I want us to bring out an axial piston oil pump for the people who build hydraulic presses and power packs. Their presses close fast, then sit on the work at full pressure for minutes at a time, and today the oil cooks while they wait. Ours should drop its own flow to nothing once the set pressure is reached and pick up again when the press moves. They need at least 190 L/min at 1,500 rpm, and 350 bar all day, because their valves and cylinders are rated for that. The pressure must be adjustable from 60 to 350 bar, and the owner must be able to cap the full flow at anything down to 60%. Some also want to call up a lower pressure with a small valve of their own, through an M14 x 1.5 connection.

It has to drop into their machines with the shaft horizontal. That means an ISO 3019-2 flange (200 mm spigot, four bolts on a 250 mm circle), a 50 mm keyed shaft end 82 mm long, a 2 1/2 inch ISO 6162-1 suction port, a 1 1/4 inch ISO 6162-2 pressure port and a G3/4 leakage line that can see 2 bar. The oil is mineral oil. Everything included, keep it within 440 mm long, 370 wide and 420 high, and under 100 kg dry, since one fitter lifts it in with a small hoist. He must be able to change the shaft seal without opening the pump. Ship it with the ports closed and the shaft end covered.

Plan on 2,000 a year. We are a foundry and machine shop. Our fitters build from the shelf, so nothing may need matching to its partner, and on large pieces two holes 300 mm apart can be 0.1 mm off.

---

**Making the flow go away**

190 L/min at 1,500 rpm is 127 cm³ a turn before leakage. I allow about a tenth for leakage and aim at 140. At 350 bar that takes 140.5 cm³ × 35 MPa / 2π = 780 Nm, or 123 kW.

A fixed-stroke pump with a relief valve would be simplest, but while the press holds it would turn 190 L/min × 350 bar = 111 kW into heat. So the stroke itself must shrink to zero. A bent-axis pump would have to swing its whole barrel and carry 350 bar oil through the swinging joint. With a tilting plate the barrel stays in line and the oil leaves through a fixed cover, so I take the tilting plate.

Nine pistons give a flow ripple of about 1.5%, against 2.5% for seven. They are 25 mm in diameter on a 104 mm circle. At 17° of tilt the stroke is 104 × tan 17° = 31.8 mm, which gives 140.5 cm³. At 20° the same stroke needs only an 87 mm circle, but the iron between bores falls from 10.6 to 4.9 mm and the side force rises by a fifth. I stay at 17°.

**Where the piston force goes**

Each piston pushes 491 mm² × 35 = 17.2 kN. Five at once make 86 kN along the shaft and 90 kN square to the plate. Each piston stands on a bronze slipper with an oil pocket 18 mm wide under a 32.5 mm foot. The film there carries about 17.0 of the slipper's 18.0 kN. The slippers are swaged on the piston balls. A spring of 1,620 N in the barrel holds them down through three pins, a ball guide and a retainer, and also presses the barrel on its valve plate.

The plate is a cradle that rocks in two saddles. Trunnions outside the slipper track would widen the span and bend the plate more, so the journals sit 127 mm apart, partly under the track. The saddle on the pressure side takes up to about 78 kN, counting the push of the pistons that tilt the plate. At full tilt it bears on about 1,000 mm² of phosphor bronze shell, so 78 MPa, which suits a slow rocking motion. A 16 mm dowel under each saddle takes the side thrust, and the screws only clamp. The cradle is forged from 42CrMo4, since 2,000 a year pays for the die. That asks for 7° of draft and round corners, and the journals are then induction-hardened and ground.

The tilt also pushes the barrel sideways, with 4.5 × 17.2 × tan 17° = 23.7 kN on average. The shaft carries this, so I centre the 30 mm of engaged spline on the plane of the piston balls and the barrel does not tip. The front bearing, 55 × 100 × 25, takes 15.3 kN. With a catalogue rating of about 114 kN its basic life is around 9,000 hours at full power. The rear one, 25 × 62 × 24, comes out a little higher. In the middle of the spline, where the root is 41 mm across, the shaft sees at most about 160 MPa in bending and 57 MPa in torsion.

**Who moves the plate**

A 19 mm plunger, fed with outlet pressure and helped by a spring, holds the cradle at full stroke. Opposite it a 30 mm servo piston swings it back. Full stroke is the hard direction: the plunger gives (9.92 + 0.42) kN × 0.091 m = 940 Nm. At the moments when five pistons are loaded, shell friction takes about 610 Nm at a coefficient of 0.12, and I estimate up to 200 Nm from the oil in the cylinders. That leaves 130 Nm, where a 17 mm plunger would fall some 40 Nm short. The servo has 2.5 times the plunger's area. Even at a 60 bar setting it makes about 460 Nm against 410, and a 28 mm piston would make only 400. The zero stop lies 1° past neutral, so tolerances cannot leave a pump that still delivers.

For the pressure setting, a spring directly on an 8 mm spool would need 50.3 mm² × 35 = 1,760 N. Instead a small poppet on a 2.5 mm seat does the sensing with 164 N. When it opens, about 1.2 L/min flows through a 0.8 mm jet in the spool, and the 15 bar lost there lifts the spool against a light spring. The poppet's spring could reach from about 45 to 400 bar between solid stops. The customers' valves and cylinders are rated for 350 and could burst above it, so a thin nut on the pressure screw meets the spring cap there. Springs differ, and 0.1 mm shifts the setting by 8 bar, so the nut is placed on the test bench and fixed with thread locker. The locknut is hollow and closes over it. The customer's own valve simply bleeds the same chamber through the M14 port.

To cap the flow I limit how far the servo piston can return. A screw pushes a wedge down on a 40° cone on that piston. Eleven turns move it 13.75 mm and bring the pump to about half flow.

**Castings and the 0.1 mm**

Housing and cover are sand castings in ductile iron. Curved oil passages need cores, and permanent dies are hard to justify at this volume. Draft is 1.2°, with stock on the machined faces. The cover's pressure gallery is nearly round in section, and two bridges about 16 mm wide tie the walls of its kidney together.

Two dowels 269 mm apart locate the cover. With 0.1 mm of scatter two round holes could jam, so the second dowel stands in a slot that points at the first and gives 0.5 mm each way. The slot still stops the cover from turning. Four M16 screws must hold it against roughly 130 kN, on average 32 kN each. The pistons push 30 mm off centre, which brings the worst to about 42 kN, so strength class and preload are still to be fixed.

The rest is mostly turned, hardened and ground. Pistons, plunger and spool run with 0.02 to 0.04 mm on diameter, and none is to be paired with its bore. I buy the bearings, seals, screws, pins, key and lifting eye. The drain ports are on top, which keeps the case full of oil. The shaft seal is a pressure type because of the 2 bar, and sits behind a circlip in the nose.

**Building it**

Stops, saddles, shells and the front outer ring go into the housing, then the shaft with both inner rings, then the cradle. The barrel is loaded with its spring, pins, guide, retainer and pistons, and slides on over the rear inner ring. The cover follows with its posts, valve plate, servo piston and bias plunger. The bias spring holds it about 20 mm off, where the screws have only 5 mm of thread, so it must be drawn down evenly. Seal, pressure control and flow stop come last. On the test bench, with the bench's own key in the shaft and every small port piped or plugged, the pump is set to 350 bar, the thin nut is run down to the spring cap and fixed, and the locknut goes on over it. Plates with gaskets close the main ports, plugs and a cap the small ones, and a sleeve covers the shaft.

**Against the brief**

- Flow of 190 L/min: 210 L/min before leakage. To be tested at 350 bar.
- 350 bar continuous: to be tested. I estimate 207 MPa in the cover and 375 MPa in the cradle beside its shaft opening. Both need a fatigue sum, the cover's iron a grade, and the bearings the cure below.
- Zero flow by itself, and back again: the travel allows it, and on the way back at 350 bar the plunger has about 130 Nm to spare by calculation. The control's behaviour is to be tested. During the hold the pilot makes 1.2 L/min × 350 bar = 0.7 kW of heat; leakage, to be measured, adds to that.
- Setting from 60 to 350 bar: the spring covers 45 to 400 by calculation, and the nut on the pressure screw stops it at 350. The low end is to be tested, since at 60 bar the servo has only about 50 Nm to spare.
- Flow cap to 60%: met, down to about 50%.
- Remote pressure connection: met, M14 x 1.5.
- Flange, shaft end, main ports and G3/4 drain: met, to the sizes given.
- 2 bar in the leakage line: met by the seal's rating of 5 bar at 1,500 rpm.
- Mineral oil: met, all seals are NBR or FKM.
- Size: met, 394 × 331 × 380 mm of 440 × 370 × 420, and 335 wide with the pressure screw at its lowest setting.
- Mass: met, 89 kg dry of 100.
- Seal change from outside, closed ports, covered shaft: met.
- 0.1 mm scatter: met at the dowels by the slot's 0.5 mm. Between the bearing bores, 204.5 mm apart, it can tilt the shaft by 1.7 minutes of arc.
- No matching: to be tested on the first batch, since fits of 0.02 mm leave each piece very little tolerance. The limits for bores and pistons must be worked out first.

Weak spots that stay open: the plunger's 130 Nm to spare rests on estimates of the friction and of the oil's push, so the return to full stroke at 350 bar is to be tested. If it sticks, the plunger must grow, and the servo piston with it. The shaft slopes nearly 6 minutes of arc in its bearings, by estimate, which will cost some of their 9,000 hours. Catalogues allow bearings of these wide series only about 3, so a thicker shaft or self-aligning bearings must come before release. The flow stop must be set at 20 bar or less, and a label by its screw, not in the model yet, must say so. Whenever a capped pump works at 350 bar, the stop carries the plunger's push, and the post inside the servo piston sees about 240 MPa, yet to be checked for fatigue.

design.py (build123d, millimetres) builds the pieces and their assembly, and ends with product, the parts list, where each made piece names the folder of its shop programs. Its other words: bodies: what moves as one, the first standing still; joins: how the copies of a body hold; joints: a tree, each at 0 in the pose drawn; stops: copies that meet at the end of a range; loops: pins that close a linkage; followers: pushed along until they touch; springs: their two ends; order: each copy with the way it comes from, and how far; show: about six seconds of the product at work; stands: false if it is held, hung or bolted down; mounted: what a wall, door or bench holds; pushed: stays until it is moved on; yearly: how many are made in a year; spec: the ratings, loads, sizes and flows of such a product; turn: leaves its place by turning. Part 1 of 3:

FILE: design.py
"""Variable axial piston pump with pressure compensator: 140 cm3 a turn, 350 bar."""
from collections import namedtuple
from functools import cache
from math import acos, cos, degrees, pi, radians, sin, sqrt, tan

from build123d import *


# Stations run along the shaft from the mounting face; heights are from the shaft's axis.
AXIS_HEIGHT = 135
DRAFT = 1.2
PLAY = 0.04  # running fits, off the inner piece's diameter
PIN_GRIP = 0.03  # undersize reamers for pressed dowels
EDGE_BREAK = 0.4  # the outer cut edges of housing, cover and compensator body are broken by this much, and drawn square

# Mounting flange, ISO 3019-2 size 200, four bolts
PILOT_D, PILOT_H, FLANGE_CIRCLE, FLANGE_HOLE = 200, 9, 250, 22
FLANGE_T, BOLT_SEAT_X, BOLT_SEAT_Z, BOLT_SEAT_W = 20, 16, (69, 108), 16
FLANGE_HALF = 123
FLANGE_OUTLINE = [(0, AXIS_HEIGHT), (110, 131, 4), (FLANGE_HALF, 111, 4), (FLANGE_HALF, 88, 4), (110, 50)]

# Housing
JOINT_X, HALF_WIDTH, CROWN_Z, BELLY_Z, FLAT_Z = 217, 110, 161, -133, 72
BROW_X, REAR_FLANGE_X, LUG_X, FLARE_X = 21.5, 179.5, 165, 134
REAR_TOP = [(0, 178), (95, 171, 5)]
REAR_FOOT = [(HALF_WIDTH, -104, 8), (94, -131, 8), (0, -AXIS_HEIGHT)]
SCOOP_X, SCOOP_Y, SCOOP_Z, SCOOP_R, SCOOP_BLEND, SCOOP_RIM = 90, 68, 55, 45, 14, 4
DRAIN_X, DRAIN_Y, DRAIN_SEAT_Z, DRAIN_SEAT_D = 48, 42, 162.5, 43
DRAIN_BOSS_W, DRAIN_BOSS_L, DRAIN_BOSS_Z = 54, 135, 166
EYE_X, EYE_BOSS_R, STOP_X, STOP_BOSS_R, TOP_BOSS_Z = 117, 18, 169, 26, 181
STOP_SEAT_D, STOP_SEAT_Z = 40, 180
CASE_R, CASE_TOP, CASE_BOTTOM, CASE_FLOOR_X, SCOOP_WALL = 96, 147, -121, 26, 10
SEAM_H = 0.8  # flash along the mould's parting
BED_X, BED_D, BED_STEP, STOP_BED_D = 24, 36, 20, 28  # spot-faced beds of saddles and stops
BEARING_BOSS, CAGE_ROOM_D, CAGE_ROOM_X = (86, 112, 6), 88, 6
GROOVE_R, GROOVE_W, GROOVE_DEPTH, COVER_CORD = 102, 4.2, 2.3, 3  # cover seal
SEAL_D, SEAL_W, SEAL_X, SEAL_LIP_D, SEAL_GRIP, SEAL_TRACK_D = 72, 7, -3.5, 66, 0.3, 54.8  # seat to DIN 3760; the bearing passes clear of the track
SEAL_CLIP_T, BARREL_CLIP_T, CLIP_PLAY, CLIP_GROOVE_DEPTH = 2.5, 2.5, 0.15, 1.5  # DIN 472
Bearing = namedtuple("Bearing", "bore outside width race rib lip x")
FRONT_BEARING = Bearing(55, 100, 25, 66, 70.8, 86, 8)  # ISO 15, NJ 2211: 9,000 hours at full power
REAR_BEARING = Bearing(25, 62, 24, 34, 38.1, 50, 237)  # ISO 15, NJ 2305: the barrel slides off over its inner ring
END_PLAY = 0.3  # the shaft floats between the two inner rings' ribs
BEARING_GRIP = 0.02  # m5 on the shaft, N7 in the castings; the bearings have C3 clearance for it
FRONT_SEAT_R, REAR_SEAT_R = ((b.bore + BEARING_GRIP) / 2 for b in (FRONT_BEARING, REAR_BEARING))
FRONT_BORE_D, REAR_BORE_D = (b.outside - BEARING_GRIP for b in (FRONT_BEARING, REAR_BEARING))

# Port cover
COVER_T, PORT_Y, PORT_PAD_Z = 71, 139, 62
BACK_X, PORT_X = JOINT_X + COVER_T, JOINT_X + COVER_T / 2
PAD_Z, PAD_L, PAD_W = 183, 58, 104
SUCTION_D, SUCTION_BOLTS = 56, (50.8, 88.9)  # ISO 6162-1, 2 1/2 inch
PRESSURE_D, PRESSURE_BOLTS = 31, (31.8, 66.7)  # ISO 6162-2, 1 1/4 inch
PLATE_T, GASKET_T, GASKET_GAP, PLATE_HOLE = 3, 1.5, 1.3, 13.5
SUCTION_PLATE = [(33, 60, 12), (49, 0, 45)]
PRESSURE_PLATE = [(26, 47, 12), (37, 0, 35)]
COVER_SCREWS = [(s * y, z) for y, z in ((72, 143), (84, -106)) for s in (-1, 1)]
COVER_DOWELS, COVER_DOWEL_D = [(-93, 108), (99, -80)], 8
DOWEL_SLOT_ROOM, DOWEL_SLOT_DEPTH = 0.5, 13  # the second dowel stands in a slot that points at the first, with this room each way
COVER_SCREW_SINK, RECESS_DEPTH = 16, 22
GALLERY_W, SUCTION_CHAMBER = 20, [(-8, 58), (-102, 46, 18), (-102, -46, 18), (-8, -58)]
LIP_D, LIP_Y, LIP_HALF = 86, 122, 25  # seat for the suction flange's head and O-ring, behind the shipping plate
CORED_KIDNEY_W, KIDNEY_DEPTH = 6, 28  # cored narrow, then milled
GALLERY_DEPTH, GALLERY_FILLET, THROAT_ANGLE = 22, 9, 30  # the pressure gallery is all but round, and a cone leads from it to the port
COVER_BRIDGE_ARC = 30  # two bridges tie the walls of the pressure kidney together
GAUGE_PORTS, SERVO_PLUG_Z = [(-80, 34), (80, 0)], 122  # inlet and outlet

# Rotating group
PISTONS, BORE_D, PITCH_R, SWASH, PIVOT_X = 9, 25, 52, 17, 93
STROKE = 2 * PITCH_R * tan(radians(SWASH))
BALL_R, NECK_R, NECK_ROOT_R, PISTON_L, HOLLOW_D, HOLLOW_DEPTH, OIL_HOLE = 9, 6.5, 7.5, 89, 14, 68, 3
SLIPPER_H, SLIPPER_D, SLIPPER_T, SOCKET_D, SOCKET_RIM = 15, 32.5, 5.5, 21.5, 3.5
OPEN_RIM_R, SWAGED_RIM_R = 10, 9.6
OIL_POCKET_D, OIL_POCKET_DEPTH, WELL_D, WELL_DEPTH = 18, 0.6, 7, 9.5
RETAINER_D, RETAINER_T, RETAINER_HOLE, RETAINER_HUB_D, RETAINER_HUB_H = 146, 5, 26.6, 70, 4.5
RETAINER_PITCH_R = PITCH_R * (1 + 1 / cos(radians(SWASH))) / 2
WANDER = (RETAINER_HOLE - SOCKET_D) / 2  # the slippers run on an ellipse, and so wander in the retainer's holes
WANDER_ARC, RETAINER_LAG = degrees(2 * WANDER / PITCH_R), 1.3
GUIDE_R, GUIDE_FRONT, GUIDE_BACK = 34.5, -16, 8
BARREL_D, BARREL_HUB_D, BARREL_HUB_X, BARREL_X, BORE_END_X, VALVE_X = 144, 59, 78, 115, 199, 209
HUB_FILLET, RELIEF, RELIEF_L = 1, 0.4, 6  # reamer or hone runs out in a relief at the floor of each blind bore
SPRING_ROOM_D, SPRING_ROOM_X, BARREL_CLIP_X, WASHER_T = 68, 139, 202, 3
LOAD_PIN_R, LOAD_PIN_D, LOAD_PIN_L = 33.1, 5, 40
KIDNEY_R, KIDNEY_W, KIDNEY_ARC, LAND_W, LAND_H = 51, 10, 14, 3, 1  # the oil film on the lands bears 91% of the barrel's thrust
GUTTER_W, SUPPORT_PADS = 5, 6  # drained pads outside the lands keep the barrel from tipping
VALVE_D, VALVE_T, VALVE_PIN_R, VALVE_PIN_H = 140, JOINT_X - VALVE_X, 64, 4.5
PORT_ARC, BRIDGE_ARC, PRESSURE_DELAY, SUCTION_DELAY = 136, 17, 10, 4  # each window opens late, once its notch has evened the pressures
NOTCH_START, NOTCH_W, NOTCH_DEPTHS = 9, 2, (0.4, 2.5)
MODULE, TEETH, FLANK, SPLINE_X, SPLINE_BORE = 1.5, 30, 25, 72, 43
SPLINE_D, WAIST_D, COLLAR_D = MODULE * (TEETH + 2), 41, 68
SPLINE_END_X = 2 * PIVOT_X - BARREL_HUB_X  # centres the spline under the pistons' side force, so the barrel does not tip
FLANK_PLAY = 0.2  # degrees: lets the barrel settle flat on the valve plate

# Shaft end, ISO 3019-2, with a key to DIN 6885
SHAFT_D, SHAFT_TIP_X, SHAFT_STEP_X, SHAFT_TAIL_X = 50, -92, -10, 238
KEY_W, KEY_H, KEY_L, KEY_DEPTH, KEY_X, KEY_ANGLE = 14, 9, 70, 5.5, -52, 45
KEYWAY_W = KEY_W - 0.03  # P9
SLEEVE_WALL, SLEEVE_L, SLEEVE_DRAFT, SLEEVE_GRIP = 1.5, 80, 1, 0.8

# Cradle, in its own frame: z along the face's normal, y along the pivot
TRACK_D, CRADLE_BACK, OPENING_D, FORGE_DRAFT = 146, -30, 68, 7
JOURNAL_R, JOURNAL_IN, JOURNAL_OUT, JOURNAL_HALF, JOURNAL_FILLET, KEEL_R = 50, 50.8, 76, 40, 3, 55
SERVO_ARM, BIAS_ARM, ARM_W, ARM_END = 109.5, -101, 44, 14
WEB_BACK, HEEL_BACK = -40, -53  # the web under the bias arm's root clears the shaft's collar, and its sloping heel the full-stroke stop
OVER_CENTRE = 1  # the zero stop lies this far past neutral, so that every pump can reach zero flow
BUTTON_R, BUTTON_H, ROLL_R, BUTTON_STEM_D, BUTTON_STEM_L, BUTTON_GRIP = 12, 15, 20, 10, 10, 0.03
ROLL_Z = BUTTON_H - ROLL_R
SHELL_T, SHELL_ARC, SADDLE_L, SADDLE_W, SADDLE_H = 2, 76, 85, 25, 29
SADDLE_Y, SADDLE_SCREW_Z, SADDLE_GRIP, SADDLE_NOTCH = JOURNAL_IN + 0.3 + SADDLE_W / 2, 37.5, 10, 12
DOWEL_D, DOWEL_GRIP, PEG_D, PEG_H = 16, 12, 10, 1.5  # the saddle's dowel takes the side force, and its peg keys the shell
SEAT_R = JOURNAL_R + PLAY / 2 + SHELL_T
ZERO_PIN_Z, ZERO_PIN_D, ZERO_PIN_L = 95, 16, 30

# Servo and bias pistons
SERVO_Z, SERVO_D, SERVO_HEAD_R, SERVO_SKIRT_R, SERVO_L, SERVO_FLOOR = SERVO_ARM, 30, 20, 18.75, 77, 8
CONE_R, CONE_ANGLE, CONE_RIM = 35.5, 40, 8
CONE_SLOPE = tan(radians(CONE_ANGLE))
POST_L, POST_HEX, POST_HEX_H, POST_FILLET, POST_HOLE, SERVO_JET, SERVO_STUD, POST_STUD_L = 81, 46, 10, 3, 8, 2, 33, 22
BIAS_Z, BIAS_D, BIAS_TUBE_D, BIAS_POST_L, BIAS_HEX, BIAS_FILLET = -96, 19, 25, 107, 36, 1.5
BIAS_FEED_X, BIAS_FEED_W = 250, 12
BIAS_HEAD_D, BIAS_HEAD_T, BIAS_SPIGOT_D, BIAS_SPIGOT_Z, BIAS_L = 38, 8, 27, 12, 120

# Compensator, in its own frame: y along the spool
BLOCK_X, SPOOL_Z, BLOCK_W, BLOCK_TOP_Z, BLOCK_FRONT, BLOCK_BACK = 248.5, 212, 44, 236, -47, 110
BLOCK_SCREWS = [(x, y) for x in (-17, 17) for y in (-40, 40)]
SIGNAL_Y, PLUG_HEX, END_PLUG_H, CAP_H, LOCKNUT_HEX, LOCKNUT_H = 65, 30, 9, 27, 27, 18
CONTROL_PORTS = {"pressure": (9, 18), "servo": (0, 0), "drain": (0, 30)}
SPOOL_D, SPOOL_LAND, SPOOL_LAP, SPOOL_LIFT, SPOOL_HEAD_D, SPOOL_HEAD_T = 8, 4, 1, 4, 11, 3
SPOOL_NECK_D, SPOOL_TAIL_D, SPOOL_HOLE, SPOOL_JET, SPOOL_GUIDE_Y = 6, 7, 3, 0.8, 32
BALANCE_GROOVES, BALANCE_PITCH, BALANCE_W, BALANCE_DEPTH = 3, 3, 0.6, 0.4  # they even out the pressure round the spool's guide
INLET_Y, CHAMBER_D, CHAMBER_Y, EXHAUST_Y, EXHAUST_Z = -12, 12, 46, 82, -10.5  # floors of the pressure, pilot and exhaust chambers
SEAT_FRONT_Y, SEAT_Y, SEAT_D, SEAT_HOLE, SEAT_JET, PILOT_ROOM_D = 72, 85, 20, 2.5, 1.2, 11.5
POPPET_ANGLE, POPPET_NOSE, POPPET_CONE, POPPET_T, POPPET_LIFT, SPIGOT_D = 20, 2, 4, 2, 1.7, 6
FOLLOWER_D, FOLLOWER_T, SET_IN, SET_OUT = 16, 7, 0.7, 4
LIMIT_HEX, LIMIT_H = 13, 4  # thin nut, fixed on the pressure screw where the pump holds 350 bar
LIMIT_ROOM_D, LIMIT_ROOM_H = 16, LIMIT_H + SET_IN + SET_OUT + 0.8  # the locknut closes over it at every setting

# Displacement stop
STOP_HEX, STOP_H, GLAND_HEX, GLAND_H, STOP_SCREW_L, PRESSURE_SCREW_L = 32, 28, 21, 10, 45, 60
GLAND_D, GLAND_PITCH, GLAND_L, STOP_TURNS = 16, 1.5, 10, 11  # eleven turns halve the displacement
WEDGE_D, WEDGE_L, WEDGE_FLAT, WEDGE_TOE = 20, 52, 7, 5.5
STOP_PORT_DEPTH, SLIDEWAY_R, SLIDEWAY_FLAT, SLIDEWAY_CORNER = 20.5, 12, WEDGE_FLAT + 0.1, 4  # D-shaped way through the housing's roof
SET_D, SET_PITCH = 8, 1.25  # both setting screws

# Screw-in studs with an O-ring on the neck
SMALL_STUD, LARGE_STUD, STUD_PITCH, STUD_L, STUD_NECK_L, STUD_UNDERCUT = 24, 27, 2, 14, 4, 1.5
CORD, RING_GROOVE_W, RING_GROOVE_DEPTH = 2, 2.8, 1.6
LEAD_L = 1  # 30 degree entry cones for seals and pistons
LEAD = LEAD_L * tan(radians(30))
G34, G34_PITCH = 26.44, 1.814  # ISO 228
CAP_FLANGE_D, CAP_DEPTH, CAP_WALL, CAP_RIB, CAP_RIB_PITCH = 33, 13, 1.2, 0.6, 3.7

# Coil springs
Spring = namedtuple("Spring", "wire outer active_coils free_length fitted_length")


def swung(z, arm, angle=SWASH):
    """Station of a point of the tilted cradle."""
    return PIVOT_X + z * cos(radians(angle)) + arm * sin(radians(angle))


SERVO_X = swung(ROLL_Z - SLIPPER_H, SERVO_ARM) + ROLL_R
BIAS_X = swung(ROLL_Z - SLIPPER_H, BIAS_ARM) + ROLL_R
SERVO_END_X, BIAS_END_X = (swung(ROLL_Z - SLIPPER_H, arm, -OVER_CENTRE) + ROLL_R for arm in (SERVO_ARM, BIAS_ARM))
FULL_STOP_Z = ((BED_X + ROLL_Z - PIVOT_X) * cos(radians(SWASH)) + ROLL_R - CRADLE_BACK) / sin(radians(SWASH))
WASHER_X = PIVOT_X + GUIDE_BACK + LOAD_PIN_L
BARREL_SPRING = Spring(8, 67, 3, 79, BARREL_CLIP_X - WASHER_X - 2 * WASHER_T)  # 1,620 N
BIAS_SPRING = Spring(5.5, 39, 12, 155, JOINT_X - POST_HEX_H - BIAS_X - BIAS_HEAD_T)  # 420 to 1,050 N, shot-peened
SPOOL_SPRING = Spring(1.6, 11, 8, 29.5, SEAT_FRONT_Y - CHAMBER_Y - SPOOL_HEAD_T)  # 75 N where the spool opens: 15 bar over the pilot chamber
CONTROL_SPRING = Spring(2, 11, 6, 26.4, 22)  # 164 N on the poppet: 350 bar at the outlet
SPRING_Y = SEAT_Y + POPPET_CONE + POPPET_T
FOLLOWER_Y = SPRING_Y + CONTROL_SPRING.fitted_length
SET_TIP_Y, CAP_NOSE_Y = FOLLOWER_Y + FOLLOWER_T, BLOCK_BACK - STUD_L
CAP_FLOOR = SET_TIP_Y + SET_OUT - BLOCK_BACK
STOP_TRAVEL = STOP_TURNS * SET_PITCH
STOP_TIP_Z = SERVO_Z + SERVO_SKIRT_R + STOP_TRAVEL + 0.3
WEDGE_SHOULDER = STOP_SEAT_Z - STOP_PORT_DEPTH + STOP_TRAVEL - STOP_TIP_Z
CONE_START = STOP_X + WEDGE_TOE - (SERVO_Z + CONE_R - STOP_TIP_Z + 0.2) / CONE_SLOPE - SERVO_X

# Holes: mouths, direction, drill, depth; tap is (diameter, pitch, depth), sink a counterbore (diameter, depth), lead an entry cone
Drilling = namedtuple("Drilling", "name mouths way d depth tap sink ream lead", defaults=(None, None, False, False))
POINT, LONG_POINT, REAM_STOCK, REAM_ROOM = 0.18, 0.3, 0.2, 0.5  # 140 and 118 degree drill points in diameters; the drilled hole under a reamer
WAYS = {"+X": (1, 0, 0), "-X": (-1, 0, 0), "+Y": (0, 1, 0), "-Y": (0, -1, 0), "+Z": (0, 0, 1), "-Z": (0, 0, -1)}


def polar(r, angle):
    return r * cos(radians(angle)), r * sin(radians(angle))


def corners(w, h):
    return [(sx * w / 2, sy * h / 2) for sx, sy in ((-1, 1), (1, -1), (1, 1), (-1, -1))]


def stud_port(name, mouth, way, d, depth, length=STUD_L):
    return Drilling(name, [mouth], way, d - STUD_PITCH, depth, (d, STUD_PITCH, length + 3), (d + 0.2, STUD_NECK_L), lead=True)


FLANGE_BOLTS = [polar(FLANGE_CIRCLE / 2, 45 + 90 * k) for k in range(4)]
SADDLE_SCREWS = corners(2 * SADDLE_Y, 2 * SADDLE_SCREW_Z)
ZERO_PIN_X = PIVOT_X - KEEL_R - ZERO_PIN_L
HOUSING_HOLES = [
    Drilling("flange bolts", [(0, y, z) for y, z in FLANGE_BOLTS], "+X", FLANGE_HOLE, FLANGE_T),
    Drilling("drain ports", [(DRAIN_X, s * DRAIN_Y, DRAIN_SEAT_Z) for s in (-1, 1)], "-Z", 24.5, 36, (G34, G34_PITCH, 19)),
    Drilling("lifting eye", [(EYE_X, 0, TOP_BOSS_Z)], "-Z", 10.2, 27, (12, 1.75, 23.5)),
    Drilling("rating plate rivets", [(108 + x, -HALF_WIDTH, z) for x, z in corners(137, 64)], "+Y", 2.5, 5),
    Drilling("cover screws", [(JOINT_X, y, z) for y, z in COVER_SCREWS], "-X", 14, 31.5, (16, 2, 28)),
    Drilling("cover dowels", [(JOINT_X, y, z) for y, z in COVER_DOWELS], "-X", COVER_DOWEL_D - PIN_GRIP, 12, ream=True),
]
STOP_PORT = stud_port("displacement stop", (STOP_X, 0, STOP_SEAT_Z), "-Z", LARGE_STUD, STOP_PORT_DEPTH)
BED_HOLES = [
    Drilling("saddle screws", [(BED_X, y, z) for y, z in SADDLE_SCREWS], "-X", 5, 16, (6, 1, 12)),
    Drilling("saddle dowels", [(BED_X, s * SADDLE_Y, 0) for s in (-1, 1)], "-X", DOWEL_D, DOWEL_GRIP + 1, ream=True),
    Drilling("zero stop", [(BED_X, 0, ZERO_PIN_Z)], "-X", ZERO_PIN_D - PIN_GRIP, BED_X - ZERO_PIN_X - 1.4, ream=True),  # the pin stands on the drill's cone
    Drilling("full stop", [(BED_X, 0, FULL_STOP_Z)], "-X", BUTTON_STEM_D, BUTTON_STEM_L + 2, ream=True),
]
PAD_MOUTHS = {name: (BLOCK_X + x, y, PAD_Z) for name, (x, y) in CONTROL_PORTS.items()}
PRESSURE_FEED = Drilling("pressure feed", [PAD_MOUTHS["pressure"]], "-Z", 5, PAD_Z - KIDNEY_R)
COVER_DOWEL_HOLES = Drilling("dowels", [(JOINT_X, y, z) for y, z in COVER_DOWELS], "+X", COVER_DOWEL_D, COVER_T + 0.5, ream=True)
DOWEL_SLOT_END = Vector(COVER_DOWELS[1]) + (Vector(COVER_DOWELS[0]) - Vector(COVER_DOWELS[1])).normalized() * DOWEL_SLOT_ROOM
SERVO_PORT = stud_port("servo post", (JOINT_X, 0, SERVO_Z), "+X", SERVO_STUD, 33, POST_STUD_L)
COVER_HOLES = [
    Drilling("cover screws", [(BACK_X, y, z) for y, z in COVER_SCREWS], "-X", 17.5, COVER_T, sink=(26, COVER_SCREW_SINK)),
    Drilling("gauge ports", [(BACK_X, y, z) for y, z in GAUGE_PORTS], "-X", 12.5, 22, (14, 1.5, 18)),
    Drilling("servo gallery", [(BACK_X, 0, SERVO_PLUG_Z)], "-X", 5, 40),
    Drilling("servo gallery plug", [(BACK_X, 0, SERVO_PLUG_Z)], "-X", 9, 14, (10, 1, 10)),
    stud_port("bias post", (JOINT_X, 0, BIAS_Z), "+X", LARGE_STUD, 31, POST_STUD_L),
    Drilling("valve plate pin", [(JOINT_X, 0, VALVE_PIN_R)], "+X", 6 - PIN_GRIP, 10, ream=True),
    Drilling("control drain", [(JOINT_X, CONTROL_PORTS["drain"][1], SERVO_PLUG_Z)], "+X", 5, BLOCK_X - JOINT_X + 3),
    Drilling("servo and drain feeds", [PAD_MOUTHS["servo"], PAD_MOUTHS["drain"]], "-Z", 5.5, PAD_Z - SERVO_PLUG_Z + 2),
    Drilling("compensator screws", [(BLOCK_X + x, y, PAD_Z) for x, y in BLOCK_SCREWS], "-Z", 4.2, 17, (5, 0.8, 14)),
    Drilling("suction flange", [(PORT_X + x, -PORT_Y, z) for x, z in corners(*SUCTION_BOLTS)], "+Y", 10.2, 26, (12, 1.75, 22)),
    Drilling("pressure flange", [(PORT_X + x, PORT_Y, z) for x, z in corners(*PRESSURE_BOLTS)], "-Y", 10.2, 29, (12, 1.75, 25)),
]
BLOCK_BOTTOM, BLOCK_TOP = PAD_Z - SPOOL_Z, BLOCK_TOP_Z - SPOOL_Z
SPOOL_BORE = Drilling("spool bore", [(0, BLOCK_FRONT, 0)], "+Y", SPOOL_D, CHAMBER_Y - BLOCK_FRONT + 0.5, ream=True)
BLOCK_CHAMBERS = [
    stud_port("exhaust chamber", (0, BLOCK_BACK, 0), "-Y", LARGE_STUD, BLOCK_BACK - EXHAUST_Y),
    Drilling("pilot chamber", [(0, EXHAUST_Y, 0)], "-Y", CHAMBER_D, EXHAUST_Y - CHAMBER_Y - REAM_ROOM, ream=True, lead=True),
    stud_port("pressure chamber", (0, BLOCK_FRONT, 0), "+Y", SMALL_STUD, INLET_Y - BLOCK_FRONT),
]
BLOCK_HOLES = [
    Drilling("screws", [(x, y, BLOCK_BOTTOM) for x, y in BLOCK_SCREWS], "+Z", 5.5, BLOCK_TOP - BLOCK_BOTTOM),
    Drilling("control ports", [(x, y, BLOCK_BOTTOM) for x, y in CONTROL_PORTS.values()], "+Z", SPOOL_LAND, -BLOCK_BOTTOM, sink=(11, 1.5)),
    Drilling("signal port", [(BLOCK_W / 2, SIGNAL_Y, 0)], "-X", 12.5, 16.5, (14, 1.5, 13.5)),
    Drilling("signal port", [(-BLOCK_W / 2, SIGNAL_Y, 0)], "+X", 12.5, 16.5, (14, 1.5, 13.5)),
]
BLOCK_GALLERIES = [
    Drilling("pressure gallery", [(CONTROL_PORTS["pressure"][0], INLET_Y, 0)], "+Y", 3.5, CONTROL_PORTS["pressure"][1] - INLET_Y + 1),
    Drilling("pilot exhaust", [(0, EXHAUST_Y, EXHAUST_Z)], "-Y", 3, EXHAUST_Y - CONTROL_PORTS["drain"][1]),
]


# Turned outlines: (radius, z) with z rising; a third number is the radius of the arc that ends there, + if it bulges outward.
def on_ball(r, z):
    return sqrt(r * r - z * z), z


def stud(d, length=STUD_L):
    return [(d / 2 - 1.5, -length), (d / 2, 1.5 - length), (d / 2, 0)]


def hex_blank(flats, h):
    """Round blank of a hexagon head, chamfered on top."""
    r = flats / sqrt(3) + 0.1
    return [(r, 0), (r, h - 1.6), (flats / 2 - 0.5, h)]


def post(d, flats, root, length):
    """Hexagon, and the stem that rises from it with a fillet."""
    r = d / 2
    return hex_blank(flats, POST_HEX_H) + [(r + root, POST_HEX_H), (r, POST_HEX_H + root, -root), (r, length - 1), (r - 1, length)]


FRONT_COLLAR_X, REAR_SHOULDER_X = FRONT_BEARING.x + FRONT_BEARING.width, REAR_BEARING.x - REAR_BEARING.width - END_PLAY
SHAFT_FRONT = [(SHAFT_D / 2 - 1.5, SHAFT_TIP_X), (SHAFT_D / 2, SHAFT_TIP_X + 1.5), (SHAFT_D / 2, SHAFT_STEP_X),
               (SEAL_TRACK_D / 2 - 1, SHAFT_STEP_X), (SEAL_TRACK_D / 2, SHAFT_STEP_X + 3), (SEAL_TRACK_D / 2, FRONT_BEARING.x - 0.5), (FRONT_SEAT_R, FRONT_BEARING.x),
               (FRONT_SEAT_R, FRONT_COLLAR_X), (COLLAR_D / 2, FRONT_COLLAR_X), (COLLAR_D / 2, FRONT_COLLAR_X + 5)]
SHAFT_WAIST = [(SPLINE_D / 2, FRONT_COLLAR_X + 9), (WAIST_D / 2, FRONT_COLLAR_X + 19), (WAIST_D / 2, SPLINE_X - 8), (SPLINE_D / 2, SPLINE_X)]
SHAFT_REAR = [(SPLINE_D / 2, SPLINE_END_X), (WAIST_D / 2, SPLINE_END_X + 8), (WAIST_D / 2, REAR_SHOULDER_X - 8), (REAR_SEAT_R + 4, REAR_SHOULDER_X),
              (REAR_SEAT_R, REAR_SHOULDER_X), (REAR_SEAT_R, SHAFT_TAIL_X - 1), (REAR_SEAT_R - 1, SHAFT_TAIL_X)]
SHAFT_THREAD = Drilling("coupling screw", [(0, 0, SHAFT_TIP_X)], "+Z", 14, 40, (16, 2, 32))  # DIN 332
PISTON_R, PISTON_BALL_R = (BORE_D - PLAY) / 2, BALL_R - PLAY / 2
NECK_Z = on_ball(PISTON_BALL_R, NECK_R)[0]
PISTON_HEAD = [on_ball(PISTON_BALL_R, -8.5), (PISTON_BALL_R, 0, PISTON_BALL_R), (NECK_R, NECK_Z, PISTON_BALL_R), (NECK_ROOT_R, 11), (PISTON_R, 14)]
PISTON_SKIRT = [(PISTON_R, PISTON_L - 0.5), (PISTON_R - 0.5, PISTON_L)]
SHOULDER_Z = SLIPPER_T - SLIPPER_H
SLIPPER_FOOT = [(SLIPPER_D / 2, -SLIPPER_H), (SLIPPER_D / 2, SHOULDER_Z), (SOCKET_D / 2, SHOULDER_Z), (SOCKET_D / 2, 0)]
RETAINER = [(RETAINER_HUB_D / 2, SHOULDER_Z - RETAINER_HUB_H), (RETAINER_HUB_D / 2, SHOULDER_Z), (RETAINER_D / 2, SHOULDER_Z), (RETAINER_D / 2, SHOULDER_Z + RETAINER_T)]
GUIDE_BALL_R = GUIDE_R - PLAY / 2
BALL_GUIDE = [on_ball(GUIDE_BALL_R, GUIDE_FRONT), (GUIDE_BALL_R, 0, GUIDE_BALL_R), (*on_ball(GUIDE_BALL_R, GUIDE_BACK), GUIDE_BALL_R)]
LAND_IN, LAND_OUT = KIDNEY_R - KIDNEY_W / 2 - LAND_W, KIDNEY_R + KIDNEY_W / 2 + LAND_W
HUB_R = (BARREL_HUB_D - 2 * PLAY) / 2
BARREL = [(HUB_R, BARREL_HUB_X), (HUB_R, BARREL_X - HUB_FILLET), (HUB_R + HUB_FILLET, BARREL_X, -HUB_FILLET), (BARREL_D / 2 - 1, BARREL_X), (BARREL_D / 2, BARREL_X + 1),
          (BARREL_D / 2, VALVE_X - 2), (VALVE_D / 2, VALVE_X)]
BARREL_BORE = [(SPLINE_BORE / 2, BARREL_HUB_X), (SPLINE_BORE / 2, SPRING_ROOM_X), (SPRING_ROOM_D / 2, SPRING_ROOM_X),
               (SPRING_ROOM_D / 2, VALVE_X - LAND_H), (LAND_IN, VALVE_X - LAND_H), (LAND_IN, VALVE_X)]
CENTRING_R, VALVE_BACK = REAR_BEARING.outside / 2 + 0.1, VALVE_T - LAND_H
VALVE_PLATE = [(VALVE_D / 2, 0), (VALVE_D / 2, VALVE_T)]
VALVE_BORE = [(CENTRING_R + 1, 0), (CENTRING_R, 1), (CENTRING_R, VALVE_BACK), (LAND_IN, VALVE_BACK), (LAND_IN, VALVE_T)]
STEM_R = (BUTTON_STEM_D + BUTTON_GRIP) / 2
BUTTON = [(STEM_R - 0.5, -BUTTON_STEM_L), (STEM_R, 1.5 - BUTTON_STEM_L), (STEM_R, 0), (BUTTON_R, 0), (BUTTON_R, BUTTON_H + 0.5)]
SADDLE_DOWEL = [(DOWEL_D / 2 - 0.5, -DOWEL_GRIP), (DOWEL_D / 2, 1 - DOWEL_GRIP), (DOWEL_D / 2, DOWEL_GRIP - 1), (DOWEL_D / 2 - 0.5, DOWEL_GRIP),
                (PEG_D / 2, DOWEL_GRIP), (PEG_D / 2, PIVOT_X - BED_X - SEAT_R + PEG_H)]
SERVO_PISTON = [(SERVO_HEAD_R - 2, 0), (SERVO_HEAD_R, 2), (SERVO_HEAD_R, CONE_START - 2 * CONE_RIM), (CONE_R, CONE_START - CONE_RIM), (CONE_R, CONE_START),
                (SERVO_SKIRT_R, CONE_START + (CONE_R - SERVO_SKIRT_R) / CONE_SLOPE), (SERVO_SKIRT_R, SERVO_L - 1), (SERVO_SKIRT_R - 1, SERVO_L)]
SERVO_POST, BIAS_POST = post(SERVO_D - PLAY, POST_HEX, POST_FILLET, POST_L), post(BIAS_TUBE_D, BIAS_HEX, BIAS_FILLET, BIAS_POST_L)
BIAS_R = (BIAS_D - PLAY / 2) / 2
BIAS_PISTON = [(BIAS_HEAD_D / 2, 0), (BIAS_HEAD_D / 2, BIAS_HEAD_T), (BIAS_SPIGOT_D / 2, BIAS_HEAD_T), (BIAS_SPIGOT_D / 2, BIAS_SPIGOT_Z),
               (BIAS_R + BIAS_FILLET, BIAS_SPIGOT_Z), (BIAS_R, BIAS_SPIGOT_Z + BIAS_FILLET, -BIAS_FILLET), (BIAS_R, BIAS_L - 1), (BIAS_R - 1, BIAS_L)]
SPOOL_R, SPOOL_TIP, SPOOL_END = (SPOOL_D - PLAY / 2) / 2, -SPOOL_LAND / 2 - SPOOL_LAP, SEAT_FRONT_Y - SPOOL_LIFT
SPOOL = [(SPOOL_R, SPOOL_TIP), (SPOOL_R, CHAMBER_Y), (SPOOL_HEAD_D / 2, CHAMBER_Y), (SPOOL_HEAD_D / 2, CHAMBER_Y + SPOOL_HEAD_T),
         (SPOOL_TAIL_D / 2, CHAMBER_Y + SPOOL_HEAD_T), (SPOOL_TAIL_D / 2, SPOOL_END)]
NOSE_R = (CHAMBER_D - PLAY) / 2
PILOT_SEAT = [(NOSE_R - 0.3, SEAT_FRONT_Y), (NOSE_R, SEAT_FRONT_Y + 1), (NOSE_R, EXHAUST_Y + 0.2), (SEAT_D / 2, EXHAUST_Y + 0.2), (SEAT_D / 2, CAP_NOSE_Y)]
POPPET_R = PILOT_ROOM_D / 2 - 0.1
POPPET = [*[(SEAT_HOLE / 2 + z * tan(radians(POPPET_ANGLE)), SEAT_Y + z) for z in (-POPPET_NOSE, POPPET_CONE)], (POPPET_R, SEAT_Y + POPPET_CONE),
          (POPPET_R, SPRING_Y), (SPIGOT_D / 2, SPRING_Y), (SPIGOT_D / 2, FOLLOWER_Y - POPPET_LIFT)]
FOLLOWER_R = FOLLOWER_D / 2 - PLAY
FOLLOWER = [(FOLLOWER_R, CAP_NOSE_Y + SET_IN), (FOLLOWER_R, SET_TIP_Y - 1), (FOLLOWER_R - 0.5, SET_TIP_Y)]
WEDGE_R = WEDGE_D / 2 - PLAY
WEDGE = [(WEDGE_R, 0), (WEDGE_R, WEDGE_L - 1), (WEDGE_R - 0.5, WEDGE_L)]
GLAND_STUD = [(GLAND_D / 2 - 1, -GLAND_L), (GLAND_D / 2, 1 - GLAND_L), (GLAND_D / 2, 0)]
GLAND_PORT = Drilling("gland", [(0, 0, STOP_H + 1)], "-Z", GLAND_D - GLAND_PITCH, GLAND_L + 7, (GLAND_D, GLAND_PITCH, GLAND_L + 4), (27, 1))

# Grooves: (root radius, from z, width)
SPOOL_NECK = (SPOOL_NECK_D / 2, SPOOL_TIP + SPOOL_LAND, SPOOL_GUIDE_Y - SPOOL_TIP - SPOOL_LAND)
SPOOL_GROOVES = [(SPOOL_D / 2 - BALANCE_DEPTH, SPOOL_GUIDE_Y + (k + 1) * BALANCE_PITCH - BALANCE_W, BALANCE_W) for k in range(BALANCE_GROOVES)]
SEAT_GROOVE = (CHAMBER_D / 2 - RING_GROOVE_DEPTH, SEAT_FRONT_Y + 4, RING_GROOVE_W)
FOLLOWER_GROOVE = (FOLLOWER_D / 2 - RING_GROOVE_DEPTH, FOLLOWER_Y + 2, RING_GROOVE_W)
WEDGE_GROOVE = (WEDGE_D / 2 - RING_GROOVE_DEPTH, WEDGE_L - 9, RING_GROOVE_W)
SERVO_RELIEF = (SERVO_D / 2 + RELIEF, SERVO_FLOOR, RELIEF_L)
BARREL_GROOVE = (SPRING_ROOM_D / 2 + CLIP_GROOVE_DEPTH, BARREL_CLIP_X - CLIP_PLAY, BARREL_CLIP_T + CLIP_PLAY)
GLAND_NECK = (GLAND_D / 2 - 1.2, -3, 3)


def stud_neck(d):
    return d / 2 - STUD_UNDERCUT, -STUD_NECK_L, STUD_NECK_L


# Shared features
def turned(outline, *grooves):
    """Solid of revolution about z under an outline."""
    points = [(0, outline[0][1]), *outline, (0, outline[-1][1]), (0, outline[0][1])]
    with BuildPart() as part:
        with BuildSketch(Plane.XZ):
            with BuildLine():
                for a, b in zip(points, points[1:]):
                    if len(b) == 3:
                        RadiusArc(a[:2], b[:2], -b[2])
                    elif a[:2] != b:
                        Line(a[:2], b)
            make_face()
            for root, z, width in grooves:
                with Locations((root, z)):
                    Rectangle(root, width, align=Align.MIN, mode=Mode.SUBTRACT)
        revolve(axis=Axis.Z)
    return part.part


def ring(outside, bore, length, z=0):
    with BuildPart() as part:
        with BuildSketch(Plane.XY.offset(z)):
            Circle(outside / 2)
            if bore:
                Circle(bore / 2, mode=Mode.SUBTRACT)
        extrude(amount=length)
    return part.part


def hexagon(flats, z0, z1):
    with BuildPart() as part:
        with BuildSketch(Plane.XY.offset(z0)):
            RegularPolygon(flats / 2, 6, major_radius=False)
        extrude(amount=z1 - z0)
    return part.part


def rounded(points):
    """Face inside corners (u, v) or (u, v, radius)."""
    with BuildSketch() as sketch:
        with BuildLine():
            Polyline([p[:2] for p in points], close=True)
        make_face()
        for u, v, radius in (p for p in points if len(p) == 3):
            fillet(sketch.vertices().sort_by_distance((u, v, 0))[0], radius)
    return sketch.sketch


def both_sides(half):
    return [*half, *[(-u, *rest) for u, *rest in reversed(half) if u]]


def all_quarters(quarter):
    return both_sides([*quarter, *[(u, -v, *r) for u, v, *r in reversed(quarter) if v]])


def drilled(holes, point=POINT):
    """What the drills, taps and counterbores of these holes take away."""
    cuts = []
    for hole in holes:
        steps = [(s[0], s[-1]) for s in (hole.sink, hole.tap) if s] + [(hole.d, hole.depth)]
        if hole.ream:
            steps.append((hole.d - REAM_STOCK, hole.depth + REAM_ROOM))
        tops = [0] + [depth for _, depth in steps]
        outline = [(d / 2, z) for (d, depth), top in zip(steps, tops) for z in (top, depth)]
        if hole.lead:
            outline[:1] = [(outline[0][0] + LEAD, 0), (outline[0][0], LEAD_L)]
        tool = turned(outline + [(0, tops[-1] + point * steps[-1][0])])
        cuts += [Plane(mouth, z_dir=WAYS[hole.way]) * tool for mouth in hole.mouths]
    return cuts


def kidney(middle, arc, width):
    """Curved slot on the port circle."""
    with BuildSketch() as sketch:
        with BuildLine(mode=Mode.PRIVATE):
            path = CenterArc((0, 0), KIDNEY_R, middle - arc / 2, arc)
        SlotArc(path, width)
    return sketch.sketch


def axial(x, y=0, z=0):
    """A piece's z along the shaft and its x upward."""
    return Plane((x, y, z), x_dir=(0, 0, 1), z_dir=(1, 0, 0)).location


# Castings
def drafted_slab(x0, x1):
    """The room between two cross walls that lean in from the housing's parting plane."""
    lean = 150 * tan(radians(DRAFT))
    with BuildPart() as part:
        with BuildSketch():
            Polygon((x0, 0), (x0 + lean, -150), (x1 - lean, -150), (x1, 0), (x1 - lean, 150), (x0 + lean, 150), align=None)
        extrude(amount=200, both=True)
    return part.part


def scoops(grow=0):
    """The four hollows that give room to the flange bolts."""
    with BuildPart() as part:
        with BuildSketch(Plane.XZ.offset(SCOOP_Y - grow)):
            add(rounded([(-60, SCOOP_Z - grow), (SCOOP_X + grow, SCOOP_Z - grow, SCOOP_R + grow), (SCOOP_X + grow, 240), (-60, 240)]))
        extrude(amount=80, taper=-DRAFT)
        floor = part.faces().sort_by(Axis.Y)[-1]
        fillet([e for e in floor.edges() if e.center().X > -50 and e.center().Z < 230], SCOOP_BLEND + grow)
        mirror(about=Plane.XZ)
        mirror(about=Plane.XY)
    return part.part


def case_section(r):
    with BuildSketch() as sketch:
        with Locations((0, (CASE_TOP + CASE_BOTTOM) / 2)):
            SlotCenterToCenter(CASE_TOP - CASE_BOTTOM - 2 * CASE_R, 2 * r, rotation=90)
    return sketch.sketch


def case_room(end_x):
    """The cored inside of the housing."""
    with BuildPart() as part:
        with BuildSketch(Plane.YZ.offset(CASE_FLOOR_X)):
            add(case_section(CASE_R))
        extrude(amount=end_x - CASE_FLOOR_X)
        fillet(part.faces().sort_by(Axis.X)[0].edges(), 5)
        add(scoops(SCOOP_WALL), mode=Mode.SUBTRACT)
        with BuildSketch(Plane.YZ):
            RectangleRounded(*BEARING_BOSS)
        extrude(amount=FRONT_COLLAR_X, mode=Mode.SUBTRACT)
    return part.part


def drain_boss():
    slope, half = tan(radians(DRAFT)), DRAIN_BOSS_L / 2
    with BuildPart() as part:
        with BuildSketch(Plane.XY.offset(FLAT_Z)):
            with Locations((DRAIN_X, 0)):
                add(rounded(both_sides([(DRAIN_BOSS_W / 2, 0), (DRAIN_BOSS_W / 2 - half * slope, half, 25)])))
        extrude(amount=DRAIN_BOSS_Z, dir=(0, 0, 1))
        split(bisect_by=Plane((0, 0, DRAIN_BOSS_Z), z_dir=(0, slope, 1)), keep=Keep.BOTTOM)
        fillet([e for e in part.edges() if e.center().Z > CROWN_Z and e.center().Y > 1], 2)
        split(bisect_by=Plane.XZ, keep=Keep.BOTTOM)
        mirror(about=Plane.XZ)
    return part.part


def rear_flange(end_x):
    """Oblong flange for the cover, with the cones that run into it."""
    with BuildPart() as part:
        add(drafted_slab(LUG_X, end_x))
        add(axial(0) * turned([(130, FLARE_X), (141, LUG_X + 3)]))
        split(bisect_by=Plane.XY, keep=Keep.BOTTOM)
        add(drafted_slab(REAR_FLANGE_X, end_x))
        with BuildSketch():
            Polygon((FLARE_X, 0), (REAR_FLANGE_X + 3, 0), (REAR_FLANGE_X + 3, 165), (FLARE_X, 129), align=None)
        revolve(axis=Axis.X, revolution_arc=180)
        with BuildSketch(Plane.YZ):
            add(rounded(both_sides([*REAR_TOP, (HALF_WIDTH, FLAT_Z), *REAR_FOOT])))
        extrude(amount=end_x + 1, dir=(1, 0, 0), mode=Mode.INTERSECT)
        fronts = [f for f in part.faces().filter_by(GeomType.PLANE) if f.normal_at().X < -0.99 and f.center().Z > FLAT_Z]
        fillet([e for f in fronts for e in f.edges() if Vector(e.center().Y, e.center().Z).length > 165 and abs(e.center().Y) > 1], 3)
    return part.part


@cache
def housing_casting(stock=5):
    """The outside as cast, parted on the upright plane through the shaft."""
    ridge = 12 * tan(radians(DRAFT))
    with BuildPart() as flange:
        with BuildSketch(Plane.YZ):
            add(rounded(all_quarters(FLANGE_OUTLINE)))
        extrude(amount=2 * FLANGE_T, both=True)
    with BuildPart() as part:
        with BuildSketch(Plane.YZ.offset(5)):
            with BuildLine():
                top = Line((0, CROWN_Z), (12, CROWN_Z - ridge))
                bottom = Line((0, BELLY_Z), (12, BELLY_Z + ridge))
                TangentArc(top @ 1, (HALF_WIDTH, FLAT_Z), tangent=top % 1)
                TangentArc(bottom @ 1, (HALF_WIDTH, -FLAT_Z), tangent=bottom % 1)
                Line((HALF_WIDTH, FLAT_Z), (HALF_WIDTH, -FLAT_Z))
                mirror(about=Plane.YZ)
            make_face()
        extrude(amount=JOINT_X - 10, dir=(1, 0, 0))
        with BuildSketch(Plane.XY.offset(TOP_BOSS_Z + 2)) as boss:
            with Locations((STOP_X, 0)):
                Circle(STOP_BOSS_R)
            SlotCenterPoint(((EYE_X + STOP_X) / 2, 0), (STOP_X, 0), 2 * EYE_BOSS_R)
            fillet([v for v in boss.vertices() if EYE_X + 1 < v.X < STOP_X], 15)
        extrude(amount=-40)
        fillet(part.edges(Select.NEW), 5)
        fillet(part.faces().sort_by(Axis.Z)[-1].edges(), 5)
        add(scoops(), mode=Mode.SUBTRACT)
        fillet([e for e in part.edges(Select.NEW) if e.center().X > FLANGE_T / 2], SCOOP_RIM)
        add(drain_boss())
        fillet(part.edges(Select.NEW), 2.5)
        add(drafted_slab(BROW_X, BACK_X) + flange.part, mode=Mode.INTERSECT)
        add(flange.part & drafted_slab(-stock, FLANGE_T))
        add(rear_flange(JOINT_X + stock))
        with Locations((9, -HALF_WIDTH, 0)):  # recess of the foundry's date tag
            Box(12, 2, 42, mode=Mode.SUBTRACT)
        boss_end = DRAIN_X + DRAIN_BOSS_W / 2 - 2
        for x0, x1, z in ((0, BROW_X + 1, AXIS_HEIGHT), (BROW_X + 2, boss_end, DRAIN_BOSS_Z), (boss_end, EYE_X, CROWN_Z), (STOP_X, JOINT_X, REAR_TOP[0][1])):
            with BuildSketch(Plane.YZ.offset(x0)):
                with Locations((0, z)):
                    RegularPolygon(SEAM_H, 4)
            extrude(amount=x1 - x0)
    return part.part


SEAL_GROOVE = (SEAL_D + 2 * CLIP_GROOVE_DEPTH, SEAL_X - SEAL_CLIP_T - CLIP_PLAY, SEAL_X)
NOSE_BORE = [(SEAL_D / 2 + LEAD, -PILOT_H), (SEAL_D / 2, LEAD_L - PILOT_H), (SEAL_D / 2, SEAL_X), (SEAL_D / 2 + LEAD, SEAL_X), (SEAL_D / 2, SEAL_X + LEAD_L),
             (SEAL_D / 2, SEAL_X + SEAL_W), (SEAL_LIP_D / 2, SEAL_X + SEAL_W), (SEAL_LIP_D / 2, CAGE_ROOM_X), (CAGE_ROOM_D / 2, CAGE_ROOM_X),
             (CAGE_ROOM_D / 2, FRONT_BEARING.x), (FRONT_BORE_D / 2, FRONT_BEARING.x), (FRONT_BORE_D / 2, FRONT_COLLAR_X + 1)]
SPOT_FACES = [*[(DRAIN_SEAT_D, (DRAIN_X, s * DRAIN_Y, DRAIN_SEAT_Z), "+Z") for s in (-1, 1)], (STOP_SEAT_D, (STOP_X, 0, STOP_SEAT_Z), "+Z"),
              *[(STOP_BED_D, (BED_X, 0, z), "+X") for z in (ZERO_PIN_Z, FULL_STOP_Z)],
              *[(BED_D, (BED_X, s * SADDLE_Y, (k - 1.5) * BED_STEP), "+X") for s in (-1, 1) for k in range(4)]]

def make_housing():
    with BuildPart() as part:
        add(housing_casting())
        with Locations((0, 0, TOP_BOSS_Z)):  # mounting face, joint face and top boss
            Box(JOINT_X, 400, 400, align=(Align.MIN, Align.CENTER, Align.MAX), mode=Mode.INTERSECT)
        add(axial(-PILOT_H) * ring(PILOT_D, 0, PILOT_H))
        add(case_room(JOINT_X), mode=Mode.SUBTRACT)
        groove_d, x0, x1 = SEAL_GROOVE
        add([axial(0) * turned(NOSE_BORE), axial(x0) * ring(groove_d, 0, x1 - x0)], mode=Mode.SUBTRACT)
        with BuildSketch(Plane((STOP_X, 0, STOP_SEAT_Z))) as slideway:
            Circle(SLIDEWAY_R)
            split(bisect_by=Plane.YZ.offset(SLIDEWAY_FLAT), keep=Keep.BOTTOM)
            fillet(slideway.vertices().group_by(Axis.X)[-1], SLIDEWAY_CORNER)
        extrude(amount=SERVO_Z - STOP_SEAT_Z, mode=Mode.SUBTRACT)
        with BuildSketch(Plane.YZ.offset(JOINT_X)):
            add(case_section(GROOVE_R + GROOVE_W / 2))
            add(case_section(GROOVE_R - GROOVE_W / 2), mode=Mode.SUBTRACT)
        extrude(amount=-GROOVE_DEPTH, mode=Mode.SUBTRACT)
        for side in (-1, 1):
            with BuildSketch(Plane.XZ.offset(side * (SCOOP_Y + 1))):
                SlotCenterPoint((BOLT_SEAT_X + BOLT_SEAT_W / 2, sum(BOLT_SEAT_Z) / 2), (BOLT_SEAT_X + BOLT_SEAT_W / 2, BOLT_SEAT_Z[1]), BOLT_SEAT_W)
                mirror(about=Plane.XZ)
            extrude(amount=HALF_WIDTH, dir=(0, -side, 0), mode=Mode.SUBTRACT)
        add([Plane(at, z_dir=WAYS[up]) * ring(d, 0, 10) for d, at, up in SPOT_FACES], mode=Mode.SUBTRACT)
        add(drilled(HOUSING_HOLES) + drilled([STOP_PORT], point=0) + drilled(BED_HOLES, LONG_POINT), mode=Mode.SUBTRACT)
    return part.part


def cover_casting(stock=3):
    """The cover as cast, parted at its joint face."""
    pad_y = PORT_Y + stock + 1
    port_pad = [(HALF_WIDTH - 1, 84, 20), (122, PORT_PAD_Z + 2, 5), (pad_y, PORT_PAD_Z), (pad_y, -PORT_PAD_Z), (122, -PORT_PAD_Z - 2, 5), (HALF_WIDTH, -84, 20)]
    with BuildPart() as lip:
        with BuildSketch(Plane.YZ.offset(JOINT_X - stock)):
            with Locations((-pad_y, 0)):
                Rectangle(pad_y - LIP_Y - 2, 2 * LIP_D, align=(Align.MIN, Align.CENTER))
        extrude(amount=LIP_D, both=True, taper=DRAFT)
        with Locations((PORT_X, 0, 0)):
            Cylinder(LIP_D / 2, 3 * pad_y, rotation=(90, 0, 0), mode=Mode.INTERSECT)
    with BuildPart() as part:
        with BuildSketch(Plane.YZ.offset(JOINT_X - stock)):
            add(rounded(both_sides([*REAR_TOP, *port_pad, *REAR_FOOT])[::-1]))
        extrude(amount=COVER_T + 2 * stock, taper=DRAFT)
        with BuildSketch(Plane.XY.offset(PAD_Z + stock)):
            lean, end = PAD_L * tan(radians(DRAFT)), JOINT_X + PAD_L
            add(rounded([(JOINT_X - stock, -PAD_W / 2), (end, lean - PAD_W / 2, 4), (end, PAD_W / 2 - lean, 4), (JOINT_X - stock, PAD_W / 2)]))
        extrude(amount=-20)
        fillet([e for e in part.edges(Select.NEW) if e.center().X > JOINT_X], 4)
        split(bisect_by=Plane((JOINT_X - 2 * stock, 0, PAD_Z + stock), z_dir=(lean, 0, PAD_L)), keep=Keep.BOTTOM)
        with BuildSketch(Plane.YZ.offset(BACK_X - RECESS_DEPTH)):  # recesses that even out the walls
            with Locations((0, -88), (0, 88)):
                RectangleRounded(116, 40, 12)
        extrude(amount=RECESS_DEPTH + stock, taper=-8, mode=Mode.SUBTRACT)
        fillet([e for e in part.edges() if abs(e.center().X - BACK_X + RECESS_DEPTH) < 0.01], 6)
        add(lip.part)
    return part.part


def bias_feed():
    """Cored leg from the end of the pressure gallery to the bias post."""
    start, end = Vector(polar(KIDNEY_R, -PORT_ARC / 2)), Vector(0, BIAS_Z)
    with BuildPart() as part:
        with BuildSketch(Plane.YZ.offset(BIAS_FEED_X)):
            SlotCenterPoint((start + end) / 2, end, BIAS_FEED_W)
        extrude(amount=BIAS_FEED_W / 2, both=True)
        fillet(part.faces().filter_by(Axis.X).edges(), 3)
    return part.part


def late(middle, arc, delay):
    """Middle and arc of a window whose leading end is set back."""
    return middle + delay / 2, arc - delay


def bridged(middle, arc, bridge):
    """The three windows that two bridges make of one."""
    window = (arc - 2 * bridge) / 3
    return [(middle + k * (window + bridge), window) for k in (-1, 0, 1)]


COVER_KIDNEYS = {-1: [late(180, PORT_ARC, SUCTION_DELAY)], 1: bridged(*late(0, PORT_ARC, PRESSURE_DELAY), COVER_BRIDGE_ARC)}
COVER_WINDOWS = COVER_KIDNEYS[-1] + COVER_KIDNEYS[1]


def cover_passages(prints=0):
    """Cored suction and pressure passages, each from its kidney to its port."""
    passages = []
    for side, d, depth, corner, throat in ((-1, SUCTION_D, 44, 3, 0), (1, PRESSURE_D, GALLERY_DEPTH, GALLERY_FILLET, GALLERY_W / 2)):
        with BuildPart() as part:
            with BuildSketch(Plane.YZ.offset(PORT_X)) as chamber:
                if side > 0:
                    add(kidney(0, PORT_ARC, GALLERY_W))
                else:
                    add(rounded(SUCTION_CHAMBER))
                    Circle(KIDNEY_R - GALLERY_W / 2, mode=Mode.SUBTRACT)
                    fillet(chamber.vertices().group_by(Axis.X)[-1], 5)
            extrude(amount=depth / 2, both=True)
            fillet(part.faces().filter_by(Axis.X).edges(), corner)
            with BuildSketch(Plane.YZ.offset(PORT_X)):
                add([kidney(middle, arc, CORED_KIDNEY_W) for middle, arc in COVER_KIDNEYS[side]])
            extrude(amount=-COVER_T / 2 - prints)
            with BuildSketch(Plane((PORT_X, side * (KIDNEY_R + throat), 0), z_dir=(0, side, 0))) as port:
                Circle(d / 2)
            extrude(amount=PORT_Y - KIDNEY_R - throat + prints)
            if side > 0:
                extrude(port.sketch, -throat, taper=THROAT_ANGLE)
                add(bias_feed())
        passages.append(part.part)
    return passages


TAIL_ROOM_D, TAIL_ROOM_X = 54, SHAFT_TAIL_X + 2


def make_port_cover():
    with BuildPart() as machined:  # both faces, port pads and control pad
        with Locations((PORT_X, 0, PAD_Z)):
            Box(COVER_T, 2 * PORT_Y, 400, align=(Align.CENTER, Align.CENTER, Align.MAX))
        with Locations((PORT_X, -PORT_Y, 0)):
            Box(2 * LIP_D, PORT_Y - LIP_Y, 2 * LIP_HALF, align=(Align.CENTER, Align.MIN, Align.CENTER))
    with BuildPart() as part:
        add(cover_casting() & machined.part)
        add(cover_passages(), mode=Mode.SUBTRACT)
        with BuildSketch(Plane.YZ.offset(JOINT_X)):
            add([kidney(middle, arc, KIDNEY_W) for middle, arc in COVER_WINDOWS])
        extrude(amount=KIDNEY_DEPTH, mode=Mode.SUBTRACT)
        with BuildSketch(Plane.YZ.offset(JOINT_X)):
            SlotCenterPoint(COVER_DOWELS[1], DOWEL_SLOT_END, COVER_DOWEL_D)
        extrude(amount=DOWEL_SLOT_DEPTH, mode=Mode.SUBTRACT)
        for d, x in ((REAR_BORE_D, REAR_BEARING.x), (TAIL_ROOM_D, TAIL_ROOM_X)):
            add(axial(JOINT_X) * ring(d, 0, x - JOINT_X), mode=Mode.SUBTRACT)
        add(drilled([*COVER_HOLES, COVER_DOWEL_HOLES, PRESSURE_FEED]) + drilled([SERVO_PORT], point=0), mode=Mode.SUBTRACT)
    return part.part


# Rotating group
def half_tooth(r):
    """Half the angle that an involute spline tooth takes at this radius."""
    pressure = acos(MODULE * TEETH / 2 * cos(radians(FLANK)) / r)
    return degrees(pi / 2 / TEETH + tan(radians(FLANK)) - radians(FLANK) - tan(pressure) + pressure)


def hub_spline():
    """Corners of the barrel's broached spline."""
    flank = [(r, half_tooth(r) + FLANK_PLAY) for r in (SPLINE_BORE / 2 + 0.05, MODULE * TEETH / 2, SPLINE_D / 2 + 0.2)]
    gap = [(r, -a) for r, a in flank] + flank[::-1]
    return [polar(r, a + k * 360 / TEETH) for k in range(TEETH) for r, a in gap]
